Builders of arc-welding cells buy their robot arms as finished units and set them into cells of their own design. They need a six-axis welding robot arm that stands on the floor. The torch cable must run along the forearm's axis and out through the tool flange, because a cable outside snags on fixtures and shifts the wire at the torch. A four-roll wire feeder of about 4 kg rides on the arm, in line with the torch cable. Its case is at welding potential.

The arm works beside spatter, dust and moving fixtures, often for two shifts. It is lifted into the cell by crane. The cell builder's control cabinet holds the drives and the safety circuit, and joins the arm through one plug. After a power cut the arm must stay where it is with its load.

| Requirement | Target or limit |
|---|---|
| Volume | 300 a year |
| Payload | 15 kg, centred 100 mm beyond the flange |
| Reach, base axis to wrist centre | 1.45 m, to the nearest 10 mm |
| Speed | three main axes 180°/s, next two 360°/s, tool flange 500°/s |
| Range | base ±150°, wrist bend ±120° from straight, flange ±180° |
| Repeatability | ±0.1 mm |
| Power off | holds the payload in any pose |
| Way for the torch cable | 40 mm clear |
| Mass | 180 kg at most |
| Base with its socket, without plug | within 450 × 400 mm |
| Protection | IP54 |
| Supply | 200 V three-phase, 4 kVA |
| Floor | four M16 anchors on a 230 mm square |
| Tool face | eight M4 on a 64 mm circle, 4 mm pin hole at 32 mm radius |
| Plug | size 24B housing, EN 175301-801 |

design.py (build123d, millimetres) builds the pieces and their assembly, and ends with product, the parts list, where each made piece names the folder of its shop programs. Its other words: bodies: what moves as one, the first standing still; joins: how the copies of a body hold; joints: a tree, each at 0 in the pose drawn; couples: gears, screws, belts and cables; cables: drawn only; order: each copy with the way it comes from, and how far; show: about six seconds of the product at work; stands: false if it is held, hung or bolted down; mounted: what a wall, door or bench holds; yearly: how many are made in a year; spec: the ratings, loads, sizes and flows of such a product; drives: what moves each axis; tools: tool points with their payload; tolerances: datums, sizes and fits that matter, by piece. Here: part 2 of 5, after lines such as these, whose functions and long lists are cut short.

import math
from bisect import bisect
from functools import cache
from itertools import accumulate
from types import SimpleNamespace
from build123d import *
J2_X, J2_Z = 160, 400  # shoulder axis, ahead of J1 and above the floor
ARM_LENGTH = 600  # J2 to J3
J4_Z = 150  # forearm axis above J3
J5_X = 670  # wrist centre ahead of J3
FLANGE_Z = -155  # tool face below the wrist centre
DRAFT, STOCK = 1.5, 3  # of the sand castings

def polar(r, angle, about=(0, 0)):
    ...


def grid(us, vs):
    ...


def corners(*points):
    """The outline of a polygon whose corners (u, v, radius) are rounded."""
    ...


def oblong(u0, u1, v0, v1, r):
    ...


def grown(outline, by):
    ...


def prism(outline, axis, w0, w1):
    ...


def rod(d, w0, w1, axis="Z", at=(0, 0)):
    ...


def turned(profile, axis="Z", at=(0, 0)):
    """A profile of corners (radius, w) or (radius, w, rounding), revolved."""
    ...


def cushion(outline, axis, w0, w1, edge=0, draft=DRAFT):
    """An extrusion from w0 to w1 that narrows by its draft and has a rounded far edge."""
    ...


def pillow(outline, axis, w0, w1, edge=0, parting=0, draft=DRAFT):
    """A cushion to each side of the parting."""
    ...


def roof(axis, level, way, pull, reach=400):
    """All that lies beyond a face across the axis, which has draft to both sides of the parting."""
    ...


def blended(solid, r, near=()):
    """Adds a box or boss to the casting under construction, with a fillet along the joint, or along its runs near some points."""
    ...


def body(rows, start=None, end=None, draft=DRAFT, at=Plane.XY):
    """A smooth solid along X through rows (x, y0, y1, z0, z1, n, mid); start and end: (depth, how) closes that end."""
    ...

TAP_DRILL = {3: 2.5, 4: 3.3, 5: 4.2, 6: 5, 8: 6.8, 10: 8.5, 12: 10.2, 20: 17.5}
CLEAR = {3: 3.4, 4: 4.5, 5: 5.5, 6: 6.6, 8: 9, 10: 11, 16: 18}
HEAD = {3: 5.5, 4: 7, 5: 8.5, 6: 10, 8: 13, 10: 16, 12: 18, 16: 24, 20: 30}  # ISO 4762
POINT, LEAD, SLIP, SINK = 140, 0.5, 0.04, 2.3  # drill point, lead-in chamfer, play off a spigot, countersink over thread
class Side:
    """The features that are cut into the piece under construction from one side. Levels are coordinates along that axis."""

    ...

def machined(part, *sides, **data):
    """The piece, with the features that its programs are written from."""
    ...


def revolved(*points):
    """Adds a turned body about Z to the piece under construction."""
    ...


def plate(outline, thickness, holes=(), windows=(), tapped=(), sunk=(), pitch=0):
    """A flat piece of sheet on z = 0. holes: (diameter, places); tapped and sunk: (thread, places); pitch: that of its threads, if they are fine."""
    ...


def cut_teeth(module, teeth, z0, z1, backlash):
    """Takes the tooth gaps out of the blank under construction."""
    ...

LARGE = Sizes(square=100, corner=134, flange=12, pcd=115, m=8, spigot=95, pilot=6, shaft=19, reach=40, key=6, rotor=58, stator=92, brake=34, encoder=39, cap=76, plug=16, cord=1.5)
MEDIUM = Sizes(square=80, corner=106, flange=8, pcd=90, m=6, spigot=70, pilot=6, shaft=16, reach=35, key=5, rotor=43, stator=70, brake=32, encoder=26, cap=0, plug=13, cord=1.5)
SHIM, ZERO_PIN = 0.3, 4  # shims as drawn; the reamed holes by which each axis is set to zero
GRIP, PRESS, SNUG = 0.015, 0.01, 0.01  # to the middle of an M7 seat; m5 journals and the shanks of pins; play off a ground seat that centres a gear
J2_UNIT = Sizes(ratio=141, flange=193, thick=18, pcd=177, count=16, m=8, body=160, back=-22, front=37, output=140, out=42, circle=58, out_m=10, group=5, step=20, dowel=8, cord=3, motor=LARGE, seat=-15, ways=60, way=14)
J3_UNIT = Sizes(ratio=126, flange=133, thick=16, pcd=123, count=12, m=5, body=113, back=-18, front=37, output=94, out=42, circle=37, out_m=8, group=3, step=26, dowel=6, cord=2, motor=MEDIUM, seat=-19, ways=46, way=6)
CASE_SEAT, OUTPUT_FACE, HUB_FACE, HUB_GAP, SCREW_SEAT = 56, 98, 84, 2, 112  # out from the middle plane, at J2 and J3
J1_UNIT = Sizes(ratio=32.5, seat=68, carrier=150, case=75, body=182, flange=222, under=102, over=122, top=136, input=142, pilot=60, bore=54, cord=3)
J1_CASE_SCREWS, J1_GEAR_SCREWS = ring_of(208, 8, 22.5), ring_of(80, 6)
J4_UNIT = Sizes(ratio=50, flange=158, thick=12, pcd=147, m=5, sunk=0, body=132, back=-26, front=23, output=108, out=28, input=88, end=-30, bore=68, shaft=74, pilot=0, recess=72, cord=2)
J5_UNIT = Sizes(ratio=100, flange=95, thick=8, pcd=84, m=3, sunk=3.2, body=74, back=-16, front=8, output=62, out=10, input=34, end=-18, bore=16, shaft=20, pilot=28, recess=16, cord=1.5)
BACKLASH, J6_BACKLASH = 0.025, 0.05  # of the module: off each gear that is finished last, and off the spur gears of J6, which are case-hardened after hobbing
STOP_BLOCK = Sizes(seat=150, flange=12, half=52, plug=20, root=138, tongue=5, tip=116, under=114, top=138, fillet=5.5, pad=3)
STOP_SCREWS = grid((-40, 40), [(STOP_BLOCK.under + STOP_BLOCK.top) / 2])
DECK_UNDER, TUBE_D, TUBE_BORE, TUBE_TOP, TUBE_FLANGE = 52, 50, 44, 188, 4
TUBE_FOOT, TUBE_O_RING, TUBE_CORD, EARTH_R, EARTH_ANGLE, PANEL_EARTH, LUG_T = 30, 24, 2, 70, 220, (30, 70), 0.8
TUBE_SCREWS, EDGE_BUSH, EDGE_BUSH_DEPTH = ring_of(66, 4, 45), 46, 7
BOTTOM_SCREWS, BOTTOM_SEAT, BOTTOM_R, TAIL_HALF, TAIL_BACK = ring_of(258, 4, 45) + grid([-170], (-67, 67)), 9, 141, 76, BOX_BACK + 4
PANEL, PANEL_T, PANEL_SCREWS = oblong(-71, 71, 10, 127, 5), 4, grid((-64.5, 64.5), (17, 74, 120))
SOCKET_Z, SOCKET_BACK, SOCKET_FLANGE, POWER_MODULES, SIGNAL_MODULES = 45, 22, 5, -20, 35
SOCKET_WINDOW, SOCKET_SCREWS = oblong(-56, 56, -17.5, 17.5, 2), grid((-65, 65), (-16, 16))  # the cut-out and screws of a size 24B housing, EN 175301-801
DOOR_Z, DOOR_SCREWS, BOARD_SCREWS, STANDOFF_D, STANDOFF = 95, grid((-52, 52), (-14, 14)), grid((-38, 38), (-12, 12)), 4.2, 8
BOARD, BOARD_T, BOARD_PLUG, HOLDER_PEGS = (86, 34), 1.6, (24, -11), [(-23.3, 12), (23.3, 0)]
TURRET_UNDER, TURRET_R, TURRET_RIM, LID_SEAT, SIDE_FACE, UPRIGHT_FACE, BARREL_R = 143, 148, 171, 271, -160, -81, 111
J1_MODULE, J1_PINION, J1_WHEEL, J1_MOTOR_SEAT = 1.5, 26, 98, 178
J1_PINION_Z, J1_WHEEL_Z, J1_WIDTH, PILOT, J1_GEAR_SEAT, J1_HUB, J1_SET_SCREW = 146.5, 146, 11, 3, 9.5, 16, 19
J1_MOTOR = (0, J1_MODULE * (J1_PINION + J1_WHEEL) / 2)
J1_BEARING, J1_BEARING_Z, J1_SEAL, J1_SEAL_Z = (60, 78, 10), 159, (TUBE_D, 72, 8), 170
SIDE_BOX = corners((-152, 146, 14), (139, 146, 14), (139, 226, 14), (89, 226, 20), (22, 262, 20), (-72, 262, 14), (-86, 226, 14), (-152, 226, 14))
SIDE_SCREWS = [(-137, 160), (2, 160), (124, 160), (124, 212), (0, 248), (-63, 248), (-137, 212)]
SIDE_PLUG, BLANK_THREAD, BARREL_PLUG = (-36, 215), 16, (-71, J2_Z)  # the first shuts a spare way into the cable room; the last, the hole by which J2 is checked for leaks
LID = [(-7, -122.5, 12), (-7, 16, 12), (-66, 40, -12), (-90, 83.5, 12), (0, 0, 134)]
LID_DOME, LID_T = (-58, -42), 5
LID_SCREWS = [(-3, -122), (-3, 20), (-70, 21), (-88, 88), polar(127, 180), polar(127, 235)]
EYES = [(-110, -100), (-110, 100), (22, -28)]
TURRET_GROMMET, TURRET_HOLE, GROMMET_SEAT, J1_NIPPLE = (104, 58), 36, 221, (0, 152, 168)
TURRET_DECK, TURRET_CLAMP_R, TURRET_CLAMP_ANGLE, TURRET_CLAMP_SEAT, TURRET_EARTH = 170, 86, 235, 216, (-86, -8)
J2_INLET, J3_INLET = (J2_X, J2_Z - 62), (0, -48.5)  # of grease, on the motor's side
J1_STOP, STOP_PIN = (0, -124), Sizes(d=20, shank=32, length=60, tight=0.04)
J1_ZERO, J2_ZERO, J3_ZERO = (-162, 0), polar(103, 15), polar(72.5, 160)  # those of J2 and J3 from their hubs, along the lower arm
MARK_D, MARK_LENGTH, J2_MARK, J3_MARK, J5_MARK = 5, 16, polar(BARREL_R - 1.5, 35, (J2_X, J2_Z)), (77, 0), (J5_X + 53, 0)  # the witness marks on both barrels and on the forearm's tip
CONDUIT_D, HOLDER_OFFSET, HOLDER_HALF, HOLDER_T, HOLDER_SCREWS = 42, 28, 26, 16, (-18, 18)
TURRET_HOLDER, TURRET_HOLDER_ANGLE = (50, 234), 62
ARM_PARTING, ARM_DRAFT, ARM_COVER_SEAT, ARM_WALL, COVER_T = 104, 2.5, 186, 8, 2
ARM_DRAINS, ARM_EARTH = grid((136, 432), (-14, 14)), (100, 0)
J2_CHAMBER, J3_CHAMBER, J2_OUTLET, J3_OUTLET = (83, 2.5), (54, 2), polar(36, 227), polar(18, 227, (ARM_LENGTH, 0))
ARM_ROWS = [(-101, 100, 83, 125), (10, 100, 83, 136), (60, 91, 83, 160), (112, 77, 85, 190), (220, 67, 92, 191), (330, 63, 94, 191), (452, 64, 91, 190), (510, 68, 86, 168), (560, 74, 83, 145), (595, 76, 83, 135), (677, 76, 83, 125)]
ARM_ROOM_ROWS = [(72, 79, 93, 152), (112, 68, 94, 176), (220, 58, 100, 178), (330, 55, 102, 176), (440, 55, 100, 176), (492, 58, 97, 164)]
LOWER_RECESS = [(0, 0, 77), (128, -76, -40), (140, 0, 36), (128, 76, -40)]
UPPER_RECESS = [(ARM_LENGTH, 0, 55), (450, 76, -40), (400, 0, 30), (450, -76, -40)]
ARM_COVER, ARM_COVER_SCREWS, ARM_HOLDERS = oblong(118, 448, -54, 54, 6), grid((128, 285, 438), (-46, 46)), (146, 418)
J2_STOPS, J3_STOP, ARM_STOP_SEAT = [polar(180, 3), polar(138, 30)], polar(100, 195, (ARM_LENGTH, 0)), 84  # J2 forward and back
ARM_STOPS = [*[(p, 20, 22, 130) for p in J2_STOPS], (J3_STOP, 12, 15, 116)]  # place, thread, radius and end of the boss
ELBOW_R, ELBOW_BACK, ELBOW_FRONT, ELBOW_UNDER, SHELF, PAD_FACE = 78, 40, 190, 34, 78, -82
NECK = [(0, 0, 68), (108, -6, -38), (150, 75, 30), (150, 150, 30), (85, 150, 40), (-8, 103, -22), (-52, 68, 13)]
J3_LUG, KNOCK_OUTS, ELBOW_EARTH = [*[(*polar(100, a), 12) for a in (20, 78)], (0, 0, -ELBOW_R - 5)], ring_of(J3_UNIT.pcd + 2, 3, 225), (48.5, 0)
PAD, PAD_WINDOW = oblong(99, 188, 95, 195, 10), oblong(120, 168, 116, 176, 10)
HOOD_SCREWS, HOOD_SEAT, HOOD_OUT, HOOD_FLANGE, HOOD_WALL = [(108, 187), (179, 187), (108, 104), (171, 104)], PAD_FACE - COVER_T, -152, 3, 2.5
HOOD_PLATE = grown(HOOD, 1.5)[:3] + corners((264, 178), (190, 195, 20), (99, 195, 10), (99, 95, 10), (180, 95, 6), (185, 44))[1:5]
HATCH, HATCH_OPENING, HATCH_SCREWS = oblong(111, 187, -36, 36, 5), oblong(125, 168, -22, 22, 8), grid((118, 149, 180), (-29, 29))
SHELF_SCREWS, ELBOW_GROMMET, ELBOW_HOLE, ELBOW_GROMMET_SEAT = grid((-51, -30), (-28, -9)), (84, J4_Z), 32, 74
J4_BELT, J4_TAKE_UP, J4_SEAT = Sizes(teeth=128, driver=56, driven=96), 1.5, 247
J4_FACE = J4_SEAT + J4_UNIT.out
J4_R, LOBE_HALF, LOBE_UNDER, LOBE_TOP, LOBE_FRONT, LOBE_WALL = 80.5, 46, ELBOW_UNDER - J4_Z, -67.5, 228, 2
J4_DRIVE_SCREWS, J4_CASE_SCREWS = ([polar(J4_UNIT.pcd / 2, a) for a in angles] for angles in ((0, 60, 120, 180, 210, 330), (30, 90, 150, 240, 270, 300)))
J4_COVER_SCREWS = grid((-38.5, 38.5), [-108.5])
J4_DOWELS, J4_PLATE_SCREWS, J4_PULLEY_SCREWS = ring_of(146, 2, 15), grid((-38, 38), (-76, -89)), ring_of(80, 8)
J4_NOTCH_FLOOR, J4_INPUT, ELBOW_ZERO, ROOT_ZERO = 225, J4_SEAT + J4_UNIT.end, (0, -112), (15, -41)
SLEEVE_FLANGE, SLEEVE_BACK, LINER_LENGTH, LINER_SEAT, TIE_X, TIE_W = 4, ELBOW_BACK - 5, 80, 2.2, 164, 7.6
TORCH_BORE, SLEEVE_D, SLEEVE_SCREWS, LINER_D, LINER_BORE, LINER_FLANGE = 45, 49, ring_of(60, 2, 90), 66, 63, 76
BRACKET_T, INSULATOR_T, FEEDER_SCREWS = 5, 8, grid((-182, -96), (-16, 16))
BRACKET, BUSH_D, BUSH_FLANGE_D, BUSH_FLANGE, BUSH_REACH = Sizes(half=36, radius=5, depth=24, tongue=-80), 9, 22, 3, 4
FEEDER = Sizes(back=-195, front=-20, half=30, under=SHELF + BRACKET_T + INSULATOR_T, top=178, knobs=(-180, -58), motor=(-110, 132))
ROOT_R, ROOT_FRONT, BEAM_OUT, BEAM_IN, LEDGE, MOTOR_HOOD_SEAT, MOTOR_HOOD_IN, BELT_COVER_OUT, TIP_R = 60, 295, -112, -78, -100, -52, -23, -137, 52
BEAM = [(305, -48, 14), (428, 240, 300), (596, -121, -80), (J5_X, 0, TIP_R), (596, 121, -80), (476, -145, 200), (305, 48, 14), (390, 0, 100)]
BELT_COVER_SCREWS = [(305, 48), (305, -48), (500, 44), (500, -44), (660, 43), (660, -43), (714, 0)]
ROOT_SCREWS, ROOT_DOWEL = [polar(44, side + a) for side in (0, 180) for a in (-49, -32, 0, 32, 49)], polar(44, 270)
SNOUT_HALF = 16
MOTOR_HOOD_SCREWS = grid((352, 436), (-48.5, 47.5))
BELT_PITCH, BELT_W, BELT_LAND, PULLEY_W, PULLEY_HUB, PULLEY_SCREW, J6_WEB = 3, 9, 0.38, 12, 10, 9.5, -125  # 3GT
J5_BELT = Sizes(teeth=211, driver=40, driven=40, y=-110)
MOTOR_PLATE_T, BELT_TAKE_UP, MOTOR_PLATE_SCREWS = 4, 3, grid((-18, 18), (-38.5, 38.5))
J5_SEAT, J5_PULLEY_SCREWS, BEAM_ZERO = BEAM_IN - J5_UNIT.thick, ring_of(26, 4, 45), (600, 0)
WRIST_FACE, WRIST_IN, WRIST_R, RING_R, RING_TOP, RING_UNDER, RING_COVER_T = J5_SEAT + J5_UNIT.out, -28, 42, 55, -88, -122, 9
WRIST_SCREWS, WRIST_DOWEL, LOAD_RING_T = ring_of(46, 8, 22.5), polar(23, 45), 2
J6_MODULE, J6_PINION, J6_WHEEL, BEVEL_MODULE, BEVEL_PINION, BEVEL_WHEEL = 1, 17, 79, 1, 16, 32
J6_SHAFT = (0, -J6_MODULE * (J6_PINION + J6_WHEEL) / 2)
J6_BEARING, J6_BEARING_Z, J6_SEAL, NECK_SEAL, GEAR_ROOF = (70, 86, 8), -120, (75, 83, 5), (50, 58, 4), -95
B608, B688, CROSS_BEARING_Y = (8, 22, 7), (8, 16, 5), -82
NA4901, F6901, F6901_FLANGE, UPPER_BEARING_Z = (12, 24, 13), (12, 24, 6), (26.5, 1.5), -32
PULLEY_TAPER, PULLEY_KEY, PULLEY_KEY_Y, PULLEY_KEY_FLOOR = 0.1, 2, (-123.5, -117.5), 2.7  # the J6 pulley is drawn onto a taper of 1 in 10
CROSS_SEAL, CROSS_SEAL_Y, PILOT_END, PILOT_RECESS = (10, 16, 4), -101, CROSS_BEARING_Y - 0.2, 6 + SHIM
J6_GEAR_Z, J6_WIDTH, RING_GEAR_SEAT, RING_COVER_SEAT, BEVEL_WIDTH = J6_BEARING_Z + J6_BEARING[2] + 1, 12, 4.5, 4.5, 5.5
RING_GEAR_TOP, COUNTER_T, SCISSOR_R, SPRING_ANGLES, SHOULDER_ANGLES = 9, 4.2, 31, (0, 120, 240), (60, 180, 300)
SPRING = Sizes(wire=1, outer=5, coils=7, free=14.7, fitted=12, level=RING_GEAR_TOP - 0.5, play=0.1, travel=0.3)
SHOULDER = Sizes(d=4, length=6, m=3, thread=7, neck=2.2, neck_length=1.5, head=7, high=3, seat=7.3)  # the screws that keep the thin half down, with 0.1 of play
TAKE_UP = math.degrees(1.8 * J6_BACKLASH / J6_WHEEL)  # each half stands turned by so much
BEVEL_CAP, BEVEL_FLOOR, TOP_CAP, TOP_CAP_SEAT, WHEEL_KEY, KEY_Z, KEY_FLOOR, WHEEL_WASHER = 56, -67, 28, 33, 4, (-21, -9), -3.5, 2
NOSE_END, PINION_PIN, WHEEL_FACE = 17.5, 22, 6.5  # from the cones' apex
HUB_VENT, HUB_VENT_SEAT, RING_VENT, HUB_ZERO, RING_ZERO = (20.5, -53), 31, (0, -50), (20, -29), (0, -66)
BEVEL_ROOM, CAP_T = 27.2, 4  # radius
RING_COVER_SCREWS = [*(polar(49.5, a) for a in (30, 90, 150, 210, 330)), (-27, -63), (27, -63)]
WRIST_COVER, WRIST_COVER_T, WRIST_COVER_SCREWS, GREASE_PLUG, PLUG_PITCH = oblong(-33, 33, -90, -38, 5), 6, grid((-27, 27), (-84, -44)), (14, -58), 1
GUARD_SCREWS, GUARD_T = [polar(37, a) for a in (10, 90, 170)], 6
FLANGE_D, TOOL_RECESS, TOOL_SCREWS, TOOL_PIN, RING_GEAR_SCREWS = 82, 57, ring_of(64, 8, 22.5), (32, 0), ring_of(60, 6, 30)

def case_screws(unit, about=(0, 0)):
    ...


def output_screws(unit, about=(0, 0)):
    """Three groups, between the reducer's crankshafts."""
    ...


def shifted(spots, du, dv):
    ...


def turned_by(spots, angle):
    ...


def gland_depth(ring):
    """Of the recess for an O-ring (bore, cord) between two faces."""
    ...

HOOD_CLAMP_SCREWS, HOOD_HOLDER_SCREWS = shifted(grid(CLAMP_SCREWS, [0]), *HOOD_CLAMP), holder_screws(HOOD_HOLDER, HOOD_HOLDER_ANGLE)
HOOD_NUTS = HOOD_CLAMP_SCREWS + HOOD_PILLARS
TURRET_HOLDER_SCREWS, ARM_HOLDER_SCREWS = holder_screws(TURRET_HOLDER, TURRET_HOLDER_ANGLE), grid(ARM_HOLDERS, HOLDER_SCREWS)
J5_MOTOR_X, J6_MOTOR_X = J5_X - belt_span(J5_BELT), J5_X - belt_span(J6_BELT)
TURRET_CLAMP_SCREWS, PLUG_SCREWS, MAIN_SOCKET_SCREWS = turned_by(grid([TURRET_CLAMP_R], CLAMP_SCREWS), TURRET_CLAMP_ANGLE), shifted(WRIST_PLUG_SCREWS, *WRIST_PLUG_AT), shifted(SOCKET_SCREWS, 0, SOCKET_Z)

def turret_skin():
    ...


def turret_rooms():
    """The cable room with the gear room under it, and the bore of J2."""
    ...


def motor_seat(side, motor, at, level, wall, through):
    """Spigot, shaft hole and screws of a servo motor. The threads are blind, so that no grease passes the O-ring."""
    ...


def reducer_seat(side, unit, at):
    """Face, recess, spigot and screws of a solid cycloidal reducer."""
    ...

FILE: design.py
def make_turret():
    under, right, top, left, front = Side("-Z"), Side("-Y"), Side("+Z"), Side("+Y"), Side("+X")
    j2 = (J2_X, J2_Z)
    with BuildPart() as turret:
        add(turret_skin())
        add(turret_rooms(), mode=Mode.SUBTRACT)
        under.face("seat of the J1 reducer", [(0, 0, 120)], 116, J1_UNIT.over, band=36)
        under.spigot("underside", J1_UNIT.flange + 2, 2 * TURRET_RIM + 4, J1_UNIT.over, TURRET_UNDER)
        under.bore("reducer spigot", J1_UNIT.body, J1_UNIT.over, J1_UNIT.top + 1, cored=148, lead=1)
        under.bore("gear room", 158, J1_UNIT.top + 1, J1_BEARING_Z - 0.5, cored=44)
        under.bore("bearing of the centre gear", J1_BEARING[1] - GRIP, J1_BEARING_Z - 0.5, J1_SEAL_Z, cored=44, lead=LEAD)
        under.bore("seal", J1_SEAL[1], J1_SEAL_Z, J1_SEAL_Z + J1_SEAL[2], cored=44, lead=LEAD)
        under.bore("way of the cable tube", TUBE_D + 4, J1_SEAL_Z + J1_SEAL[2], 187, cored=44)
        under.tap("reducer screws", 8, J1_CASE_SCREWS, J1_UNIT.over, 17)
        under.drill("reducer screws that run out in the cable room", TAP_DRILL[8], J1_CASE_SCREWS[3:6], J1_UNIT.over, 175)
        under.bore("stop pin", STOP_PIN.d, TURRET_UNDER, TURRET_UNDER + STOP_PIN.shank, J1_STOP, lead=LEAD)
        under.drill("knock-out hole of the stop pin", 8, [J1_STOP], TURRET_UNDER + STOP_PIN.shank, TURRET_UNDER + STOP_PIN.shank + 8)
        under.ream("zero of J1", ZERO_PIN, [J1_ZERO], TURRET_UNDER, TURRET_UNDER + 24)
        reducer_seat(right, J2_UNIT, j2)
        right.ream("zero of J2", ZERO_PIN, shifted(turned_by([J2_ZERO], 90), *j2), -HUB_FACE, 8 - HUB_FACE)
        right.spotface("witness mark", MARK_D, [J2_MARK], -HUB_FACE, MARK_LENGTH - HUB_FACE)
        right.face("seat of the side cover", oblong(-156, 143, 142, 266, 2), SIDE_FACE - STOCK, SIDE_FACE)
        notch = shifted(turned_by(oblong(-34, 21, -HOLDER_HALF - 0.3, HOLDER_HALF + 0.3, 8.5), TURRET_HOLDER_ANGLE), *TURRET_HOLDER)
        right.pocket("notch that the conduit holder fills", notch, SIDE_FACE, SIDE_FACE + HOLDER_OFFSET + HOLDER_HALF + 0.3)
        right.tap("side cover", 5, SIDE_SCREWS, SIDE_FACE, 11.5)
        top.pocket("seat of the lid", oblong(-140, 12, -142, 122, 11), LID_SEAT + STOCK, LID_SEAT)
        top.tap("lid", 5, LID_SCREWS, LID_SEAT, 14)
        top.spotface("seat of the front eye", 24, EYES[2:], LID_SEAT + STOCK, LID_SEAT)
        top.tap("lifting eyes", 8, EYES, LID_SEAT, 16)
        top.pocket("seat of the J1 motor", oblong(-56, 56, 38, 165, 11), J1_MOTOR_SEAT + 16, J1_MOTOR_SEAT)
        motor_seat(top, LARGE, J1_MOTOR, J1_MOTOR_SEAT, J1_MOTOR_SEAT - J1_PINION_Z + 1, 46)
        top.spotface("end of the shaft", 26, [J1_MOTOR], J1_PINION_Z - 1, J1_MOTOR_SEAT - LARGE.reach - 1)
        top.bore("grommet seat", TURRET_HOLE + 8, GROMMET_SEAT + 7, GROMMET_SEAT, TURRET_GROMMET)
        top.bore("grommet", TURRET_HOLE, GROMMET_SEAT, GROMMET_SEAT - 10, TURRET_GROMMET)
        top.pocket("seat of the earth lug", shifted(oblong(-11, 11, -22, 11, 10.5), *TURRET_EARTH), TURRET_DECK + 1, TURRET_DECK - 1)
        top.tap("earth", 4, [TURRET_EARTH], TURRET_DECK - 1, 9)
        top.pocket("seat of the harness clamp", turned_by(oblong(TURRET_CLAMP_R - 12, TURRET_CLAMP_R + 12, -32, 32, 8.5), TURRET_CLAMP_ANGLE), TURRET_CLAMP_SEAT + STOCK, TURRET_CLAMP_SEAT)
        top.tap("harness clamp", 4, TURRET_CLAMP_SCREWS, TURRET_CLAMP_SEAT, 9)
        left.bore("seat of the J2 motor", 140, 8, J2_UNIT.seat, j2, cored=36)
        motor_seat(left, LARGE, j2, J2_UNIT.seat, 18, 46)
        left.tap("J2 grease inlet", 6, [J2_INLET], J2_UNIT.seat, 20)
        left.spotface("J1 grease inlet", 13, [J1_NIPPLE[:2]], TURRET_RIM + 1, J1_NIPPLE[2])
        left.drill("J1 grease inlet", TAP_DRILL[6], [J1_NIPPLE[:2]], J1_NIPPLE[2], J1_MOTOR[1] + 21)
        left.tap("J1 grease inlet", 6, [J1_NIPPLE[:2]], J1_NIPPLE[2], 8)
        front.tap("plug in the barrel", 6, [BARREL_PLUG], J2_X + BARREL_R, 18)
    return machined(turret.part, under, right, top, left, front)


@cache
def lower_arm_skin():
    with BuildPart() as skin:
        add(body([(x, -half, half, z0, z1, (10, 8), ARM_PARTING) for x, half, z0, z1 in ARM_ROWS], (100, "z"), (76, "z"), ARM_DRAFT))
        add([pillow([(*p, r)], "Z", ARM_STOP_SEAT - STOCK, end, 2, ARM_PARTING) for p, _, r, end in ARM_STOPS])
        add([cushion([(x, 0, unit.body / 2 - 3)], "Z", 80, OUTPUT_FACE - 7, 3) for x, unit in ((0, J2_UNIT), (ARM_LENGTH, J3_UNIT))], mode=Mode.SUBTRACT)
    return skin.part


@cache
def lower_arm_room():
    """The closed box of the beam, which opens into the recess at each hub."""
    with BuildPart() as room:
        add(body([(x, -half, half, z0, z1, (6, 6), (z0 + z1) / 2) for x, half, z0, z1 in ARM_ROOM_ROWS], (6, "flat"), (6, "flat")))
        for recess, x0, x1 in ((LOWER_RECESS, 0, ARM_HOLDERS[0]), (UPPER_RECESS, ARM_HOLDERS[1], ARM_LENGTH)):
            add(prism(grown(recess, ARM_WALL - 1), "Z", 80, 200) & prism(oblong(x0, x1, -99, 99, 0), "Z", 80, 200), mode=Mode.SUBTRACT)
        add([rod(2 * r - 1, 80, end, "Z", p) for p, _, r, end in ARM_STOPS], mode=Mode.SUBTRACT)
        add([cushion(recess, "Z", 200, SCREW_SEAT + 2, 4) for recess in (LOWER_RECESS, UPPER_RECESS)])
    return room.part


def make_lower_arm():
    inner, outer = Side("-Z"), Side("+Z")
    with BuildPart() as arm:
        add(lower_arm_skin())
        add(lower_arm_room(), mode=Mode.SUBTRACT)
        outer.face("seat of the cover", oblong(90, 480, -80, 80, 2), ARM_COVER_SEAT + 6, ARM_COVER_SEAT)
        outer.tap("cover", 5, ARM_COVER_SCREWS, ARM_COVER_SEAT, 15)
        outer.drill("drains", CLEAR[6], ARM_DRAINS, SCREW_SEAT + 3, 83)  # the mill holds the casting by them too
        for x, unit, ring in ((0, J2_UNIT, J2_CHAMBER), (ARM_LENGTH, J3_UNIT, J3_CHAMBER)):
            hub = (x, 0)
            inner.face("hub face", [(*hub, unit.flange / 2 + 18)], 79, HUB_FACE + HUB_GAP, band=40)
            inner.bore("recess over the reducer", unit.body + 4, HUB_FACE + HUB_GAP, OUTPUT_FACE - 3.5, hub)
            inner.bore("output spigot", unit.output, OUTPUT_FACE - 3.5, OUTPUT_FACE, hub, lead=LEAD)
            inner.bore("grease chamber", ring[0] + 2 * ring[1], OUTPUT_FACE, OUTPUT_FACE + gland_depth(ring), hub)
            inner.drill("output screws", CLEAR[unit.out_m], output_screws(unit, hub), OUTPUT_FACE, SCREW_SEAT + 3)
            inner.ream("dowel", unit.dowel, [polar(unit.circle, 0, hub)], OUTPUT_FACE, SCREW_SEAT + 3)
            outer.bore("seat of the screw heads", 2 * unit.circle + HEAD[unit.out_m] + 8, SCREW_SEAT + 6, SCREW_SEAT, hub)
        for stop, m, r, _ in ARM_STOPS:
            inner.bore("stop seat", 2 * r, 80, ARM_STOP_SEAT, stop)
            inner.tap("stops", m, [stop], ARM_STOP_SEAT, 1.25 * m + 5)
        inner.ream("zeros of J2 and J3", ZERO_PIN, [J2_ZERO, *shifted([J3_ZERO], ARM_LENGTH, 0)], HUB_FACE + HUB_GAP, SCREW_SEAT + 3)
        outer.pocket("seat of the earth lug", shifted(oblong(-11, 25, -11, 11, 10.5), *ARM_EARTH), SCREW_SEAT + 6, SCREW_SEAT)
        outer.tap("earth", 4, [ARM_EARTH], SCREW_SEAT, 10)
        outer.tap("grease outlets", 8, [J2_OUTLET, J3_OUTLET], SCREW_SEAT, SCREW_SEAT - OUTPUT_FACE + 2)
    return machined(arm.part, outer, inner)


@cache
def elbow_skin():
    j4, front = (0, J4_Z), ELBOW_FRONT + STOCK + 1
    with BuildPart() as skin:
        add(turned([(0, ELBOW_BACK - 4), (60, ELBOW_BACK - 1, 14), (78, 125, 150), (J4_R + 0.5, front + 2), (0, front + 2)], "X", j4))
        add(pillow(oblong(62, front + 14, ELBOW_UNDER - STOCK, J4_Z, 12), "Y", -LOBE_HALF, LOBE_HALF, 7))  # box of the J4 motor
        add(roof("X", front, 1, "Y"), mode=Mode.SUBTRACT)
        add(pillow([(0, 0, ELBOW_R)], "Y", -HUB_FACE - STOCK, 10, 4))
        blended(pillow(NECK, "Y", -66, 8, 7), 3)
        blended(pillow(grown(PAD, 2), "Y", PAD_FACE - STOCK, 1), 2)
        add(pillow(J3_LUG, "Y", -HUB_FACE + 2, 4, 2))  # its two ends stop J3 before the lower arm can reach the cable hood
        add(cushion([(*ELBOW_GROMMET, ELBOW_HOLE / 2 + 6)], "Y", 50, ELBOW_GROMMET_SEAT + STOCK))
    return skin.part


@cache
def elbow_rooms():
    """The room of the J4 drive and the harness, and the bore of J3."""
    j4, ring = (0, J4_Z), ELBOW_FRONT - 22
    with BuildPart() as room:
        add(turned([(0, 30), (20, 30), (20, ELBOW_BACK + 11, 3), (54, ELBOW_BACK + 11, 8), (71, 125, 140), (72.5, ring, 4), (65, ring + 3, 4), (65, 200), (0, 200)], "X", j4))
        add(pillow(oblong(70, ring, ELBOW_UNDER + 7, J4_Z, 8), "Y", -LOBE_HALF + 7, LOBE_HALF - 7, 5))
        add(prism(oblong(-32.5, 32.5, ELBOW_UNDER + 8, J4_Z, 6), "X", 150, 200))
        add(cushion(corners((66, 44, 10), (ring - 3, 60, 10), (ring - 3, 160, 10), (70, 160, 10), (28, 84, 10)), "Y", 0, -58, 4))
        add(cushion(PAD_WINDOW, "Y", PAD_FACE - STOCK - 1, -40))
        add(prism(HATCH_OPENING, "Z", ELBOW_UNDER - STOCK - 1, 60))
    bore = turned([(0, -90), (65, -90), (64, -CASE_SEAT - STOCK, 3), (53.5, -CASE_SEAT - STOCK, 3), (52.5, -39, 3), (15, -39), (15, J3_UNIT.seat + STOCK), (52, J3_UNIT.seat + STOCK, 3), (53, 12), (0, 12)], "Y")
    return room.part, bore


def make_elbow_housing():
    right, left, front, back, top, under = (Side(up) for up in ("-Y", "+Y", "+X", "-X", "+Z", "-Z"))
    j4 = (0, J4_Z)
    with BuildPart() as elbow:
        add(elbow_skin())
        add(elbow_rooms(), mode=Mode.SUBTRACT)
        reducer_seat(right, J3_UNIT, (0, 0))
        right.face("seat of the cable hood", grown(PAD, 4), PAD_FACE - STOCK, PAD_FACE)
        right.tap("cable hood", 5, HOOD_SCREWS, PAD_FACE, 10)
        right.tap("wrist connector", 4, PLUG_SCREWS, PAD_FACE, 9)
        right.ream("zero of J3", ZERO_PIN, turned_by([J3_ZERO], 90), -HUB_FACE, 8 - HUB_FACE)
        right.spotface("witness mark", MARK_D, [J3_MARK], -HUB_FACE, MARK_LENGTH - HUB_FACE)
        left.drill("knock-out holes", CLEAR[6], KNOCK_OUTS, 10, -CASE_SEAT - 4)  # to drive the reducer out; the mill holds the casting by them too
        left.bore("seat of the J3 motor", 112, 10, J3_UNIT.seat, cored=26)
        motor_seat(left, MEDIUM, (0, 0), J3_UNIT.seat, 18, 38)
        left.tap("J3 grease inlet", 6, [J3_INLET], J3_UNIT.seat, 20)
        left.tap("earth", 4, [ELBOW_EARTH], J3_UNIT.seat, 10)
        left.bore("grommet seat", ELBOW_HOLE + 13, ELBOW_GROMMET_SEAT + STOCK, ELBOW_GROMMET_SEAT, ELBOW_GROMMET)
        left.bore("grommet", ELBOW_HOLE, ELBOW_GROMMET_SEAT, 52, ELBOW_GROMMET)
        front.face("seat of the J4 drive", oblong(-88, 84, 28, 234, 2), ELBOW_FRONT + STOCK + 1, ELBOW_FRONT)
        front.tap("J4 drive", 5, shifted(J4_DRIVE_SCREWS, *j4), ELBOW_FRONT, 13)
        front.tap("J4 motor plate and belt cover", 4, shifted(J4_PLATE_SCREWS + J4_COVER_SCREWS, *j4), ELBOW_FRONT, 10)
        front.ream("zero of J4", ZERO_PIN, shifted([ELBOW_ZERO], *j4), ELBOW_FRONT, ELBOW_FRONT - 8)
        front.ream("dowels", 5, shifted(J4_DOWELS, *j4), ELBOW_FRONT, ELBOW_FRONT - 9)
        back.bore("face round the guide sleeve", 72, ELBOW_BACK - 22, ELBOW_BACK, j4, cored=36)
        back.bore("bearing of the guide sleeve", SLEEVE_D + 0.4, ELBOW_BACK, ELBOW_BACK + 15, j4, cored=36, lead=LEAD)
        top.pocket("shelf of the feeder", oblong(-90, -19, -80, 24, 8.5), SHELF + STOCK + 1, SHELF)
        top.tap("feeder bracket", 6, SHELF_SCREWS, SHELF, 13)
        under.pocket("seat of the hatch", oblong(109, 205, -58, 58, 8.5), ELBOW_UNDER - STOCK - 1, ELBOW_UNDER)
        under.tap("hatch", 4, HATCH_SCREWS, ELBOW_UNDER, 10)
    return machined(elbow.part, right, left, front, back, top, under)


@cache
def j4_gear_case_casting():
    back = ELBOW_FRONT - STOCK
    with BuildPart() as casting:
        add(cushion([(0, 0, J4_R)], "X", back, J4_SEAT + STOCK))
        add(cushion([(0, 0, J4_UNIT.body / 2 - 2)], "X", J4_SEAT + STOCK, back), mode=Mode.SUBTRACT)
    return casting.part


def make_j4_gear_case():
    """Carries the J4 reducer. The belt, which runs dry, comes in through the notch underneath."""
    back, front, floor, notch = Side("-X"), Side("+X"), J4_INPUT + 2, LOBE_HALF - LOBE_WALL
    with BuildPart() as case:
        add(j4_gear_case_casting())
        back.face("joint face", [(0, 0, J4_R + 2)], ELBOW_FRONT - STOCK, ELBOW_FRONT, band=22)
        back.bore("room of the pulley", J4_UNIT.body - 2, ELBOW_FRONT, floor, cored=120)
        back.pocket("notch", oblong(-notch, notch, -92, -34, 10.5), ELBOW_FRONT, J4_NOTCH_FLOOR)
        back.ream("dowels", 5, J4_DOWELS, ELBOW_FRONT, ELBOW_FRONT + 8.2)
        back.drill("long screws", CLEAR[5], J4_DRIVE_SCREWS, ELBOW_FRONT, J4_SEAT + 0.5)
        front.face("seat of the J4 reducer", [(0, 0, J4_R + 2)], J4_SEAT + STOCK, J4_SEAT, band=22)
        front.bore("reducer spigot", J4_UNIT.body, J4_SEAT, floor - 1, cored=120, lead=1)
        front.tap("reducer screws", 5, J4_CASE_SCREWS, J4_SEAT, 15)
    return machined(case.part, back, front)


def belt_room(y0, y1):
    """The inside of beam and belt cover, which leaves the bosses of the cover's screws standing."""
    return cushion(grown(BEAM, -6), "Y", y0, y1, 3).cut(*[rod(15, -140, -90, "Y", p) for p in BELT_COVER_SCREWS])


@cache
def forearm_skin():
    plan = corners((280, -130), (740, -130), (740, BEAM_IN + STOCK), (503, BEAM_IN + STOCK, 40), (464, MOTOR_HOOD_SEAT + 4, 30), (338, MOTOR_HOOD_SEAT + 4, 30), (296, 8, 10), (280, 8))
    with BuildPart() as skin:
        add(prism(BEAM, "Y", BEAM_OUT - 6, 20))
        add(pillow(plan, "Z", -80, 80), mode=Mode.INTERSECT)
        add(roof("Y", BEAM_OUT - STOCK - 1, -1, "Z", 900), mode=Mode.SUBTRACT)
        add(turned([(0, J4_FACE - 7), (ROOT_R - 0.5, J4_FACE - 7), (ROOT_R + 3, ROOT_FRONT + 2, 3), (0, ROOT_FRONT + 5)], "X").cut(roof("X", J4_FACE - STOCK - 2.5, -1, "Z")))
    return skin.part


@cache
def forearm_room():
    """Belt room, motor room, and the channel between the root's webs."""
    with BuildPart() as room:
        add(belt_room(BEAM_OUT - 5, LEDGE - 2))
        add(prism(oblong(315, 447, -32, 32, 6), "Y", LEDGE - 4, -80))
        add(cushion(oblong(313, 449, -41, 41, 8), "Y", MOTOR_HOOD_SEAT + 6, LEDGE + 12, 4))
        add(prism(oblong(ROOT_FRONT + STOCK, 350, -46, 46, 10), "Y", MOTOR_HOOD_SEAT + STOCK, 14))
    return room.part


def make_forearm():
    outer, inner, root = Side("-Y"), Side("+Y"), Side("-X")
    tip = (J5_X, 0)
    with BuildPart() as arm:
        add(forearm_skin())
        add(forearm_room(), mode=Mode.SUBTRACT)
        outer.face("seat of the belt cover", oblong(286, 726, -66, 66, 2), BEAM_OUT - STOCK - 1, BEAM_OUT)
        outer.pocket("ledge of the motor plates", oblong(315, 449, -45.5, 45.5, 4.5), BEAM_OUT, LEDGE, band=18)
        outer.tap("motor plates", 4, [p for x in (J5_MOTOR_X, J6_MOTOR_X) for p in shifted(MOTOR_PLATE_SCREWS, x, 0)], LEDGE, 8)
        outer.tap("belt cover", 4, BELT_COVER_SCREWS, BEAM_OUT, 10)
        outer.spotface("witness mark", MARK_D, [J5_MARK], BEAM_OUT, BEAM_OUT + MARK_LENGTH)
        inner.pocket("face of the root", oblong(ROOT_FRONT, 350, -50, 50, 10.5), ROOT_R + 4, MOTOR_HOOD_SEAT)
        inner.pocket("seat of the motor hood", oblong(336, 480, -76, 76, 10.5), MOTOR_HOOD_SEAT + 14, MOTOR_HOOD_SEAT)
        inner.face("inner face", oblong(520, 726, -60, 60, 2), BEAM_IN + STOCK + 1, BEAM_IN)
        inner.bore("recess for the reducer's flange", J5_UNIT.flange + 0.6, BEAM_IN, J5_SEAT, tip)
        inner.bore("reducer spigot", J5_UNIT.body, J5_SEAT, LEDGE - 3, tip, lead=LEAD)
        inner.tap("reducer screws", 3, case_screws(J5_UNIT, tip), J5_SEAT, 8)
        inner.ream("zero of J5", ZERO_PIN, [BEAM_ZERO], BEAM_IN, BEAM_IN - 8)
        inner.tap("motor hood", 4, MOTOR_HOOD_SCREWS, MOTOR_HOOD_SEAT, 10)
        root.face("root", [(0, 0, ROOT_R + 4)], J4_FACE - STOCK - 3, J4_FACE - 2)
        root.bore("output spigot", J4_UNIT.output, J4_FACE - 2, J4_FACE, lead=LEAD)
        root.bore("flange of the liner", LINER_FLANGE + 0.1, J4_FACE, J4_FACE + LINER_SEAT)
        root.bore("guide sleeve", SLEEVE_D + 0.2, J4_FACE + LINER_SEAT, ROOT_FRONT + 1)
        root.pocket("way of the motor leads", oblong(-33.5, MOTOR_HOOD_IN + 1.5, 2 - SNOUT_HALF, SNOUT_HALF - 2, 4.5), J4_FACE + LINER_SEAT, ROOT_FRONT + 1)
        root.spotface("behind the sleeve's screws", CLEAR[4], SLEEVE_SCREWS, J4_FACE + LINER_SEAT, ROOT_FRONT - 10)
        root.tap("sleeve's screws", 4, SLEEVE_SCREWS, ROOT_FRONT - 10, 12)
        root.ream("zero of J4", ZERO_PIN, [ROOT_ZERO], J4_FACE, ROOT_FRONT + 1)
        root.drill("output screws", CLEAR[6], ROOT_SCREWS, J4_FACE, ROOT_FRONT + 1)
        root.ream("dowel", 6, [ROOT_DOWEL], J4_FACE, J4_FACE + 10)
    return machined(arm.part, outer, inner, root)


@cache
def belt_cover_shapes():
    """Skin and room."""
    bosses = [cushion([(*p, 8)], "Y", BELT_COVER_OUT, BEAM_OUT + STOCK + 1) for p in BELT_COVER_SCREWS]
    return cushion(BEAM, "Y", BEAM_OUT + STOCK, BELT_COVER_OUT, 6, 4), cushion(grown(BEAM, -5), "Y", BEAM_OUT + STOCK, BELT_COVER_OUT + 4, 3, 4).cut(*bosses)


def make_belt_cover():
    joint, outer, (skin, room) = Side("+Y"), Side("-Y"), belt_cover_shapes()
    with BuildPart() as cover:
        add(skin)
        add(room, mode=Mode.SUBTRACT)
        joint.face("joint face", oblong(286, 726, -66, 66, 2), BEAM_OUT + STOCK, BEAM_OUT)
        joint.drill("screws", CLEAR[4], BELT_COVER_SCREWS, BEAM_OUT, BEAM_OUT - 18)
        joint.spotface("witness mark", MARK_D, [J5_MARK], BEAM_OUT, BEAM_OUT - MARK_LENGTH)
        outer.spotface("screw heads", 8, BELT_COVER_SCREWS, BELT_COVER_OUT - 1, BEAM_OUT - 17)
    return machined(cover.part, joint, outer)

@cache
def turret_lid_shapes():
    """Skin and room."""
    dome = turned([(0, 4), (56, 4), (40, 17, 25), (0, 18)], "Z", LID_DOME)
    return cushion(LID, "Z", -2, LID_T + 1.5, 2).fuse(dome), turned([(0, -2), (52, -2), (51.5, 1.5, 3), (38, 12, 22), (0, 13)], "Z", LID_DOME)


def make_turret_lid():
    under, top, (skin, room) = Side("-Z"), Side("+Z"), turret_lid_shapes()
    with BuildPart() as lid:
        add(skin)
        add(room, mode=Mode.SUBTRACT)
        under.face("joint face", oblong(-138, 9, -138, 99, 2), -2, 0)
        under.drill("screws", CLEAR[5], LID_SCREWS, 0, LID_T + 2)
        top.spotface("screw heads", 10, LID_SCREWS, LID_T + 2, LID_T)
    return machined(lid.part, under, top)


RING = [(0, 0, RING_R), (-28, -62, 14), (28, -62, 14)]


@cache
def wrist_housing_casting():
    out, waist, edge = WRIST_FACE - STOCK - 1, -62, WRIST_R - 0.5
    with BuildPart() as casting:
        add(turned([(0, out - 1), (WRIST_R, out - 1, 4), (WRIST_R, waist, 20), (32, WRIST_IN + 3, 3), (0, WRIST_IN + 3)], "Y"))
        add(prism(corners((edge - 0.5, out - 0.5, 6), (edge, waist, 20), (25.5, WRIST_IN + 2, 10), (-25.5, WRIST_IN + 2, 10), (-edge, waist, 20), (0.5 - edge, out - 0.5, 6)), "Z", RING_TOP - 9, 0).cut(roof("Z", RING_TOP - 8, -1, "X")))
        add([roof("Y", out, -1, "X"), roof("Y", WRIST_IN + 1.5, 1, "X")], mode=Mode.SUBTRACT)
        ring = prism([RING[0], (-28, -64, 14.5), (0, -58, 21.5), (28, -64, 14.5)], "Z", RING_UNDER - 6, RING_TOP + 6)
        add(ring.cut(roof("Z", RING_TOP + STOCK + 0.5, 1, "X"), roof("Z", RING_UNDER - STOCK - 1, -1, "X")))
        add(rod(35, CROSS_BEARING_Y - STOCK - 1, out + 4, "Y").cut(roof("Y", CROSS_BEARING_Y - STOCK, -1, "X")))
    return casting.part


def make_wrist_housing():
    outer, inner, under, top = Side("-Y"), Side("+Y"), Side("-Z"), Side("+Z")
    floor, ring_seat = BEVEL_FLOOR, J6_BEARING_Z + J6_BEARING[2]
    with BuildPart() as wrist:
        add(wrist_housing_casting())
        outer.face("end of the pilot", [(0, 0, 20)], CROSS_BEARING_Y - STOCK, PILOT_END)
        outer.spigot("seat on the J5 output", J5_UNIT.pilot - SLIP, 100, PILOT_END, WRIST_FACE, lead=LEAD)
        outer.pocket("outer face", oblong(-56, 56, -140, -16, 10.5), WRIST_FACE - 5, WRIST_FACE)
        outer.bore("bearing of the cross shaft", B608[1], PILOT_END, CROSS_BEARING_Y + B608[2] + SHIM, lead=0.3)
        outer.bore("way of the bevel pinion", 19, CROSS_BEARING_Y + B608[2] + SHIM, floor + 1)
        outer.pocket("rebate of the side cover", grown(WRIST_COVER, 0.2), WRIST_FACE, WRIST_FACE + WRIST_COVER_T)
        outer.pocket("grease room", oblong(-21, 21, -80, -46, 6.5), WRIST_FACE + WRIST_COVER_T, -38)
        outer.tap("side cover", 3, WRIST_COVER_SCREWS, WRIST_FACE + WRIST_COVER_T, 7)
        outer.drill("output screws", CLEAR[4], WRIST_SCREWS, WRIST_FACE, floor + 1)
        outer.ream("dowel", 4, [WRIST_DOWEL], WRIST_FACE, floor + 1)
        inner.pocket("top of the ring", oblong(-72, 72, RING_TOP, RING_TOP + 22, 10.5), RING_R + 1, WRIST_IN - 1)
        inner.face("inner face", oblong(-38, 38, RING_TOP + 8, 38, 2), WRIST_IN + 2, WRIST_IN - 1)
        inner.bore("cap", BEVEL_CAP, WRIST_IN - 1, WRIST_IN - 1 - CAP_T, lead=LEAD)
        inner.bore("bevel room", 2 * BEVEL_ROOM, WRIST_IN - 1 - CAP_T, floor)
        inner.ream("zero of J5", ZERO_PIN, [HUB_ZERO], WRIST_IN - 1, WRIST_IN - 7)
        under.face("joint face", oblong(-60, 60, -84, 60, 2), RING_UNDER - STOCK - 1, RING_UNDER)
        under.bore("crossed roller bearing", J6_BEARING[1], RING_UNDER, ring_seat, lead=LEAD)
        under.bore("gear room", 82.6, ring_seat, GEAR_ROOF)
        under.bore("neck seal", NECK_SEAL[1], GEAR_ROOF, GEAR_ROOF + NECK_SEAL[2], lead=LEAD)
        under.bore("way of the neck", NECK_SEAL[0] + 1.5, GEAR_ROOF + NECK_SEAL[2], RING_TOP + 1)
        under.bore("room of the pinion", NA4901[1] + 2, RING_UNDER, GEAR_ROOF, J6_SHAFT)
        under.spotface("bearings of the upright shaft", NA4901[1] - 1, [J6_SHAFT], GEAR_ROOF, 4 - BEVEL_ROOM)
        under.bore("bearings of the upright shaft", NA4901[1], GEAR_ROOF, 4 - BEVEL_ROOM, J6_SHAFT, cored=NA4901[1] - 1, lead=LEAD)
        under.ream("zero of J6", ZERO_PIN, [RING_ZERO], RING_UNDER, RING_UNDER + 8)
        under.tap("ring cover", 4, RING_COVER_SCREWS, RING_UNDER, 11)
        top.bore("seat of the top cap", TOP_CAP + 2, WRIST_R + 1, TOP_CAP_SEAT, J6_SHAFT)
        top.bore("top cap", TOP_CAP, TOP_CAP_SEAT, 22.5, J6_SHAFT, lead=LEAD)
        top.bore("seat of the upper bearing's flange", F6901_FLANGE[0] + 0.5, 4 - BEVEL_ROOM, UPPER_BEARING_Z + F6901[2] - F6901_FLANGE[1], J6_SHAFT, cored=F6901[1])
        top.spotface("grease vent", 9, [HUB_VENT], WRIST_R + 1, HUB_VENT_SEAT)
        top.tap("grease vent", 6, [HUB_VENT], HUB_VENT_SEAT, 20)
        top.tap("cable guard", 3, GUARD_SCREWS, RING_TOP, 8.5)
    return machined(wrist.part, outer, inner, under, top)


# ---------------------------------------------------------------- turned pieces and gears
def make_cable_tube():
    """Stands still in the J1 reducer: its foot is centred and sealed in the carrier, and the turret's seal runs on it."""
    top, r, foot, flange, under = TUBE_TOP - DECK_UNDER, TUBE_D / 2, (J1_UNIT.bore - SLIP) / 2, 38, Side("-Z")
    gland = groove(J1_UNIT.bore, TUBE_CORD, TUBE_O_RING)
    with BuildPart() as tube:
        profile = revolved((TUBE_BORE / 2, EDGE_BUSH_DEPTH - TUBE_FLANGE), (EDGE_BUSH / 2, EDGE_BUSH_DEPTH - TUBE_FLANGE), (EDGE_BUSH / 2, -TUBE_FLANGE, 0.3),
                           (flange, -TUBE_FLANGE, LEAD), (flange, 0), (foot, 0), (foot, TUBE_FOOT, LEAD), (r, TUBE_FOOT), (r, top - 3), (r - 1, top),
                           (EDGE_BUSH / 2, top, 0.3), (EDGE_BUSH / 2, top - EDGE_BUSH_DEPTH), (TUBE_BORE / 2, top - EDGE_BUSH_DEPTH))
        add(turned(gland[::-1]), mode=Mode.SUBTRACT)
        under.drill("screws", CLEAR[4], TUBE_SCREWS, -TUBE_FLANGE, 1)
    return machined(tube.part, under, profile=profile, gland=gland)


def make_centre_gear():
    """z = 0 on the input of the J1 reducer."""
    low, seat = J1_WHEEL_Z - J1_UNIT.input, J1_BEARING_Z - J1_UNIT.input
    high, end, tip, top = low + J1_WIDTH, seat + J1_BEARING[2] + LEAD, J1_MODULE * (J1_WHEEL + 2) / 2, Side("+Z")
    bore, pilot, hub = J1_UNIT.bore / 2, (J1_UNIT.pilot - SLIP) / 2, (J1_BEARING[0] + PRESS) / 2
    with BuildPart() as gear:
        profile = revolved((bore, -PILOT), (pilot, -PILOT, LEAD), (pilot, 0), (48, 0), (48, low), (tip, low), (tip, high), (hub + 2.5, high), (hub + 2.5, seat), (hub, seat), (hub, end, LEAD), (bore, end))
        teeth = cut_teeth(J1_MODULE, J1_WHEEL, low, high, BACKLASH)
        top.spotface("screw heads", 10, J1_GEAR_SCREWS, high, J1_GEAR_SEAT)
        top.drill("screws", CLEAR[5], J1_GEAR_SCREWS, J1_GEAR_SEAT, -1)
    return machined(gear.part, top, profile=profile, teeth=teeth)


def make_j1_pinion():
    width, length, tip, bore, side = J1_WIDTH + 1.5, 25, J1_MODULE * (J1_PINION + 2) / 2, LARGE.shaft / 2, Side("+Y")
    with BuildPart() as pinion:
        profile = revolved((bore, 0, LEAD), (tip, 0), (tip, width), (J1_HUB, width), (J1_HUB, length, LEAD), (bore, length, LEAD))
        teeth = cut_teeth(J1_MODULE, J1_PINION, 0, width, BACKLASH)
        add(keyway(LARGE, 0, length), mode=Mode.SUBTRACT)
        side.tap("set screw", 5, [(0, J1_SET_SCREW)], J1_HUB, 9)
    return machined(pinion.part, side, profile=profile, teeth=teeth)


def make_stop_pin():
    """Of quenched and tempered bar; z = 0 on its free end."""
    r = (STOP_PIN.d + STOP_PIN.tight) / 2
    with BuildPart() as pin:
        profile = revolved((0, 0), (r, 0, 1), (r, STOP_PIN.length, 1), (0, STOP_PIN.length))
    return machined(pin.part, profile=profile)


def make_guide_sleeve():
    """Guides the torch cable through J4. It turns with the forearm, like the liner, so that the motor leads lie still between the two; z = 0 on the root."""
    length, bore, r, front = ROOT_FRONT - SLEEVE_BACK, TORCH_BORE / 2, SLEEVE_D / 2, Side("-Z")
    with BuildPart() as sleeve:
        profile = revolved((bore, -SLEEVE_FLANGE, 1.5), (36, -SLEEVE_FLANGE, LEAD), (36, 0), (r, 0), (r, length, LEAD), (bore, length, 0.8))
        front.pocket("way of the hood's snout", oblong(-46, 46, -SNOUT_HALF - 0.5, SNOUT_HALF + 0.5, 6.5), -SLEEVE_FLANGE, 0.3)
        front.drill("screws", CLEAR[4], SLEEVE_SCREWS, -SLEEVE_FLANGE, 1)
    return machined(sleeve.part, front, profile=profile)


def make_liner():
    """Is bonded into the forearm, and keeps the leads off the fast input of the J4 reducer."""
    bore, r = LINER_BORE / 2, LINER_D / 2
    with BuildPart() as liner:
        profile = revolved((bore, -LINER_LENGTH, 0.4), (r, -LINER_LENGTH, 0.4), (r, 0), (LINER_FLANGE / 2 - 0.05, 0), (LINER_FLANGE / 2 - 0.05, 2, 0.3), (bore, 2, 0.4))
    return machined(liner.part, profile=profile)


def pulley_seat(y):
    """The radius of the cross shaft's taper, which begins at its outer bearing."""
    return (B688[0] - PULLEY_TAPER * (J5_BELT.y - PULLEY_W / 2 - y)) / 2


def make_cross_shaft():
    """Brings the J6 drive through the J5 reducer, and is sealed in it; z is the wrist's y."""
    journal, side, end = J5_BELT.y - PULLEY_W / 2, Side("+X"), Side("-Z")
    outer, tail, nose, r, track = journal + B688[2], J6_WEB + 0.5, J6_SHAFT[1] - NOSE_END, B608[0] / 2, CROSS_SEAL[0] / 2
    with BuildPart() as shaft:
        profile = revolved((0, tail), (pulley_seat(tail), tail, 0.3), (r, journal), (r, outer), (track, outer, LEAD), (track, CROSS_BEARING_Y), (r, CROSS_BEARING_Y), (r, nose, 0.3), (0, nose))
        side.slot("keyway", PULLEY_KEY, grid([0], (tail - 1, PULLEY_KEY_Y[1])), r, PULLEY_KEY_FLOOR)
        side.drill("pin", 2.5, [(0, J6_SHAFT[1] - PINION_PIN)], r, -r - 1)
        end.tap("end screw", 3, [(0, 0)], tail, 9)
    return machined(shaft.part, side, end, profile=profile)


def make_pinion_shaft():
    """The upright shaft of J6, with the pinion cut on it. Its end screw clamps the bevel wheel, the shim, both inner rings and the spacer on the shoulder. z is the wrist's z."""
    low, high, top, tip = J6_GEAR_Z, J6_GEAR_Z + J6_WIDTH + LEAD, -WHEEL_FACE - 1, J6_MODULE * (J6_PINION + 2) / 2
    neck, r, side, end = J6_MODULE * (J6_PINION - 2.6) / 2, F6901[0] / 2, Side("-X"), Side("+Z")
    with BuildPart() as shaft:
        profile = revolved((0, low), (tip, low), (tip, high), (neck, high), (neck, GEAR_ROOF), (r, GEAR_ROOF), (r, top, LEAD), (0, top))
        teeth = cut_teeth(J6_MODULE, J6_PINION, low, high, J6_BACKLASH)
        side.slot("keyway, open at the end", WHEEL_KEY, grid([0], (KEY_Z[0], top + 1)), -r, KEY_FLOOR)
        end.tap("end screw", 5, [(0, 0)], top, 10)
    return machined(shaft.part, side, end, profile=profile, teeth=teeth)


def make_shaft_spacer():
    """Stands between the inner rings on the upright shaft."""
    bore, length = F6901[0] / 2 + 0.25, UPPER_BEARING_Z - GEAR_ROOF - NA4901[2]
    with BuildPart() as spacer:
        profile = revolved((bore, 0, 0.2), (7.5, 0, 0.2), (7.5, length, 0.2), (bore, length, 0.2))
    return machined(spacer.part, profile=profile)


def spring_pockets(side, turn, end, face, floor):
    """Each bears on one end of its spring; the other end stops the thin half when the gear is out of mesh. Cross slots square the corners."""
    half, (v0, v1) = SPRING.outer / 2 + SPRING.play, sorted((end * SPRING.fitted / 2, -end * (SPRING.fitted / 2 + SPRING.travel)))
    for angle in SPRING_ANGLES:
        side.pocket("spring", turned_by(oblong(SCISSOR_R - half, SCISSOR_R + half, v0, v1, 1.5), angle + turn), face, floor)
        side.slot("ends of the spring", 2, turned_by([(SCISSOR_R + u, v) for v in (v0 + 1, v1 - 1) for u in (-half, half)], angle + turn), face, floor)


def make_ring_gear():
    """The thick half of the wheel of J6; z = 0 on the inner ring of the crossed roller bearing, which it clamps to the flange."""
    bore, tip, turn, top = NECK_SEAL[0] / 2, J6_MODULE * (J6_WHEEL + 2) / 2, 90 + TAKE_UP, Side("+Z")
    screws, shoulders = turned_by(RING_GEAR_SCREWS, turn), [polar(SCISSOR_R, angle + turn) for angle in SHOULDER_ANGLES]
    with BuildPart() as gear:
        profile = revolved((bore, 0, LEAD), (38, 0), (38, 1), (tip, 1), (tip, RING_GEAR_TOP), (bore, RING_GEAR_TOP, 0.3))
        teeth = cut_teeth(J6_MODULE, J6_WHEEL, 1, RING_GEAR_TOP, J6_BACKLASH)
        spring_pockets(top, turn, -1, RING_GEAR_TOP, SPRING.level - SPRING.outer / 2)
        top.spotface("screw heads", 7.5, screws, RING_GEAR_TOP, RING_GEAR_SEAT)
        top.spotface("seats of the shoulders", SHOULDER.d + 2, shoulders, RING_GEAR_TOP, SHOULDER.seat)
        top.drill("screws", CLEAR[4], screws, RING_GEAR_SEAT, -1)
        top.tap("shoulder screws", SHOULDER.m, shoulders, SHOULDER.seat, SHOULDER.thread + 2)
    return machined(gear.part, top, profile=profile, teeth=teeth)


def make_counter_gear():
    """The thin half, which turns on the flange's neck; z = 0 on the thick one."""
    bore, tip, turn, under = (NECK_SEAL[0] + SLIP) / 2, J6_MODULE * (J6_WHEEL + 2) / 2, 90 - TAKE_UP, Side("-Z")
    with BuildPart() as gear:
        profile = revolved((bore, 0, 0.3), (tip, 0), (tip, COUNTER_T), (bore, COUNTER_T, 0.3))
        teeth = cut_teeth(J6_MODULE, J6_WHEEL, 0, COUNTER_T, J6_BACKLASH)
        spring_pockets(under, turn, 1, 0, SPRING.level + SPRING.outer / 2 + SPRING.play - RING_GEAR_TOP)
        under.drill("way of the shoulders", SHOULDER.d + 1, [polar(SCISSOR_R, angle + turn) for angle in SHOULDER_ANGLES], 0, COUNTER_T + 1)
    return machined(gear.part, under, profile=profile, teeth=teeth)


def make_gear_spring():
    """A coil spring with closed ends, drawn as the tube that it fills."""
    return make_sleeve(SPRING.outer, SPRING.outer - 2 * SPRING.wire, 0, SPRING.fitted)


def make_flange():
    """z = 0 on the tool face."""
    land, seat, neck = RING_UNDER - RING_COVER_T - 0.5 - FLANGE_Z, J6_BEARING_Z - FLANGE_Z, RING_TOP + 4 - FLANGE_Z
    shoulder, bore, r, tool, top = seat + J6_BEARING[2] - 0.1, TORCH_BORE / 2, (NECK_SEAL[0] - SNUG) / 2, Side("-Z"), Side("+Z")
    with BuildPart() as flange:
        profile = revolved((bore, 5, 1), (TOOL_RECESS / 2, 5), (TOOL_RECESS / 2, 0, LEAD), (FLANGE_D / 2, 0, 1), (FLANGE_D / 2, land), (J6_SEAL[0] / 2, land), (J6_SEAL[0] / 2, seat, LEAD),
                           (J6_BEARING[0] / 2, seat), (J6_BEARING[0] / 2, shoulder, LEAD), (r, shoulder), (r, neck, 0.8), (bore, neck, 0.8))
        tool.tap("tool screws", 4, TOOL_SCREWS, 0, 8)
        tool.ream("tool pin", 4, [TOOL_PIN], 0, 6)
        top.tap("ring gear", 4, RING_GEAR_SCREWS, shoulder, 9)
    return machined(flange.part, tool, top, profile=profile)


# ---------------------------------------------------------------- milled plates
def make_stop_block():
    """Its flange lies on the ribs of the base, and its plug fills the notch between them."""
    b, outer = STOP_BLOCK, Side("+Y")
    half = [(b.tongue, b.tip, 1), (b.tongue, b.root, b.fillet), (b.plug, b.root, 1), (b.plug, b.seat, b.fillet), (b.half, b.seat, 1), (b.half, b.seat + b.flange, 3)]
    outline = corners(*half, *[(-x, y, r) for x, y, r in half[::-1]])
    with BuildPart() as block:
        add(prism(outline, "Z", b.under, b.top))
        outer.drill("screws", CLEAR[10], STOP_SCREWS, b.seat + b.flange, b.seat - 1)
    return machined(block.part, outer, outline=outline)


def make_ring_cover():
    """z = 0 on the wrist housing; its spigot clamps the outer ring of the crossed roller bearing through a shim."""
    high, top, under = J6_BEARING_Z - RING_UNDER - SHIM, Side("+Z"), Side("-Z")
    with BuildPart() as cover:
        add(prism(RING, "Z", -RING_COVER_T, high))
        top.face("end of the spigot", oblong(-56, 56, -77, 56, 1), 3, high)
        top.spigot("joint face", J6_BEARING[1] - SLIP, 168, high, 0, lead=0.3)
        top.bore("way of the flange", J6_SEAL[0] + 4.5, high, -RING_COVER_T - 0.5, cored=68)
        top.drill("screws, and way of the zero gauge", CLEAR[4], [*RING_COVER_SCREWS, RING_ZERO], 0, -RING_COVER_T - 1)
        top.tap("grease vent", 6, [RING_VENT], 0, RING_COVER_T + 2)
        under.bore("seal", J6_SEAL[1], -RING_COVER_T, -RING_COVER_T + J6_SEAL[2] + LEAD, cored=J6_SEAL[0] + 4.5, lead=LEAD)
        under.spotface("screw heads", 8, RING_COVER_SCREWS, -RING_COVER_T, -RING_COVER_SEAT)
    return machined(cover.part, top, under, outline=RING)


def make_insulator():
    """Keeps the welding current off the arm: it is closed over the bracket's screws, and the bushes of the feeder's screws reach into it."""
    outline, under = oblong(FEEDER.back, FEEDER.front, -36, 36, 5), Side("-Z")
    with BuildPart() as insulator:
        add(prism(outline, "Z", 0, INSULATOR_T))
        under.spotface("feeder screws", CLEAR[6], FEEDER_SCREWS, 0, INSULATOR_T + 0.5)
        under.spotface("room of the bushes", BUSH_D + 0.5, FEEDER_SCREWS, 0, BUSH_REACH + 0.5)
        under.spotface("room of the bracket's screws", 12, SHELF_SCREWS, 0, 4)
    return machined(insulator.part, under, outline=outline)


# ---------------------------------------------------------------- sheet pieces
def make_bottom_plate():
    """Lies on a ledge all round."""
    side = [(-120.5, TAIL_HALF + 3, -3), (TAIL_BACK + 10, TAIL_HALF - 10, 10)]
    return plate([(0, 0, BOTTOM_R), *side, *[(x, -y, r) for x, y, r in side[::-1]]], COVER_T, [(CLEAR[5], BOTTOM_SCREWS)])


def make_connector_plate():
    windows = [oblong(-45, 45, DOOR_Z - 18.5, DOOR_Z + 18.5, 3), shifted(SOCKET_WINDOW, 0, SOCKET_Z)]
    return plate(PANEL, PANEL_T, [(CLEAR[5], PANEL_SCREWS)], windows, [(4, [*shifted(DOOR_SCREWS, 0, DOOR_Z), *MAIN_SOCKET_SCREWS, PANEL_EARTH])])


def make_battery_door():
    return plate(oblong(-58, 58, -22, 22, 4), COVER_T, [(CLEAR[4], DOOR_SCREWS), (STANDOFF_D, BOARD_SCREWS)])


def make_battery_board():
    return plate(oblong(-BOARD[0] / 2, BOARD[0] / 2, -BOARD[1] / 2, BOARD[1] / 2, 2), BOARD_T, [(3.2, BOARD_SCREWS), (2.64, HOLDER_PEGS)])


def make_side_cover():
    return plate(grown(SIDE_BOX, -5), COVER_T, [(CLEAR[5], SIDE_SCREWS + TURRET_HOLDER_SCREWS), (BLANK_THREAD + 0.5, [SIDE_PLUG])])


def make_arm_cover():
    return plate(ARM_COVER, COVER_T, [(CLEAR[5], ARM_COVER_SCREWS + ARM_HOLDER_SCREWS)])


def make_hood_plate():
    return plate(HOOD_PLATE, COVER_T, [(CLEAR[5], HOOD_SCREWS + HOOD_HOLDER_SCREWS), (5.4, HOOD_NUTS), (CLEAR[4], PLUG_SCREWS)], [grown(PAD_WINDOW, -1)])


def make_hatch():
    return plate(HATCH, COVER_T, [(CLEAR[4], HATCH_SCREWS)])
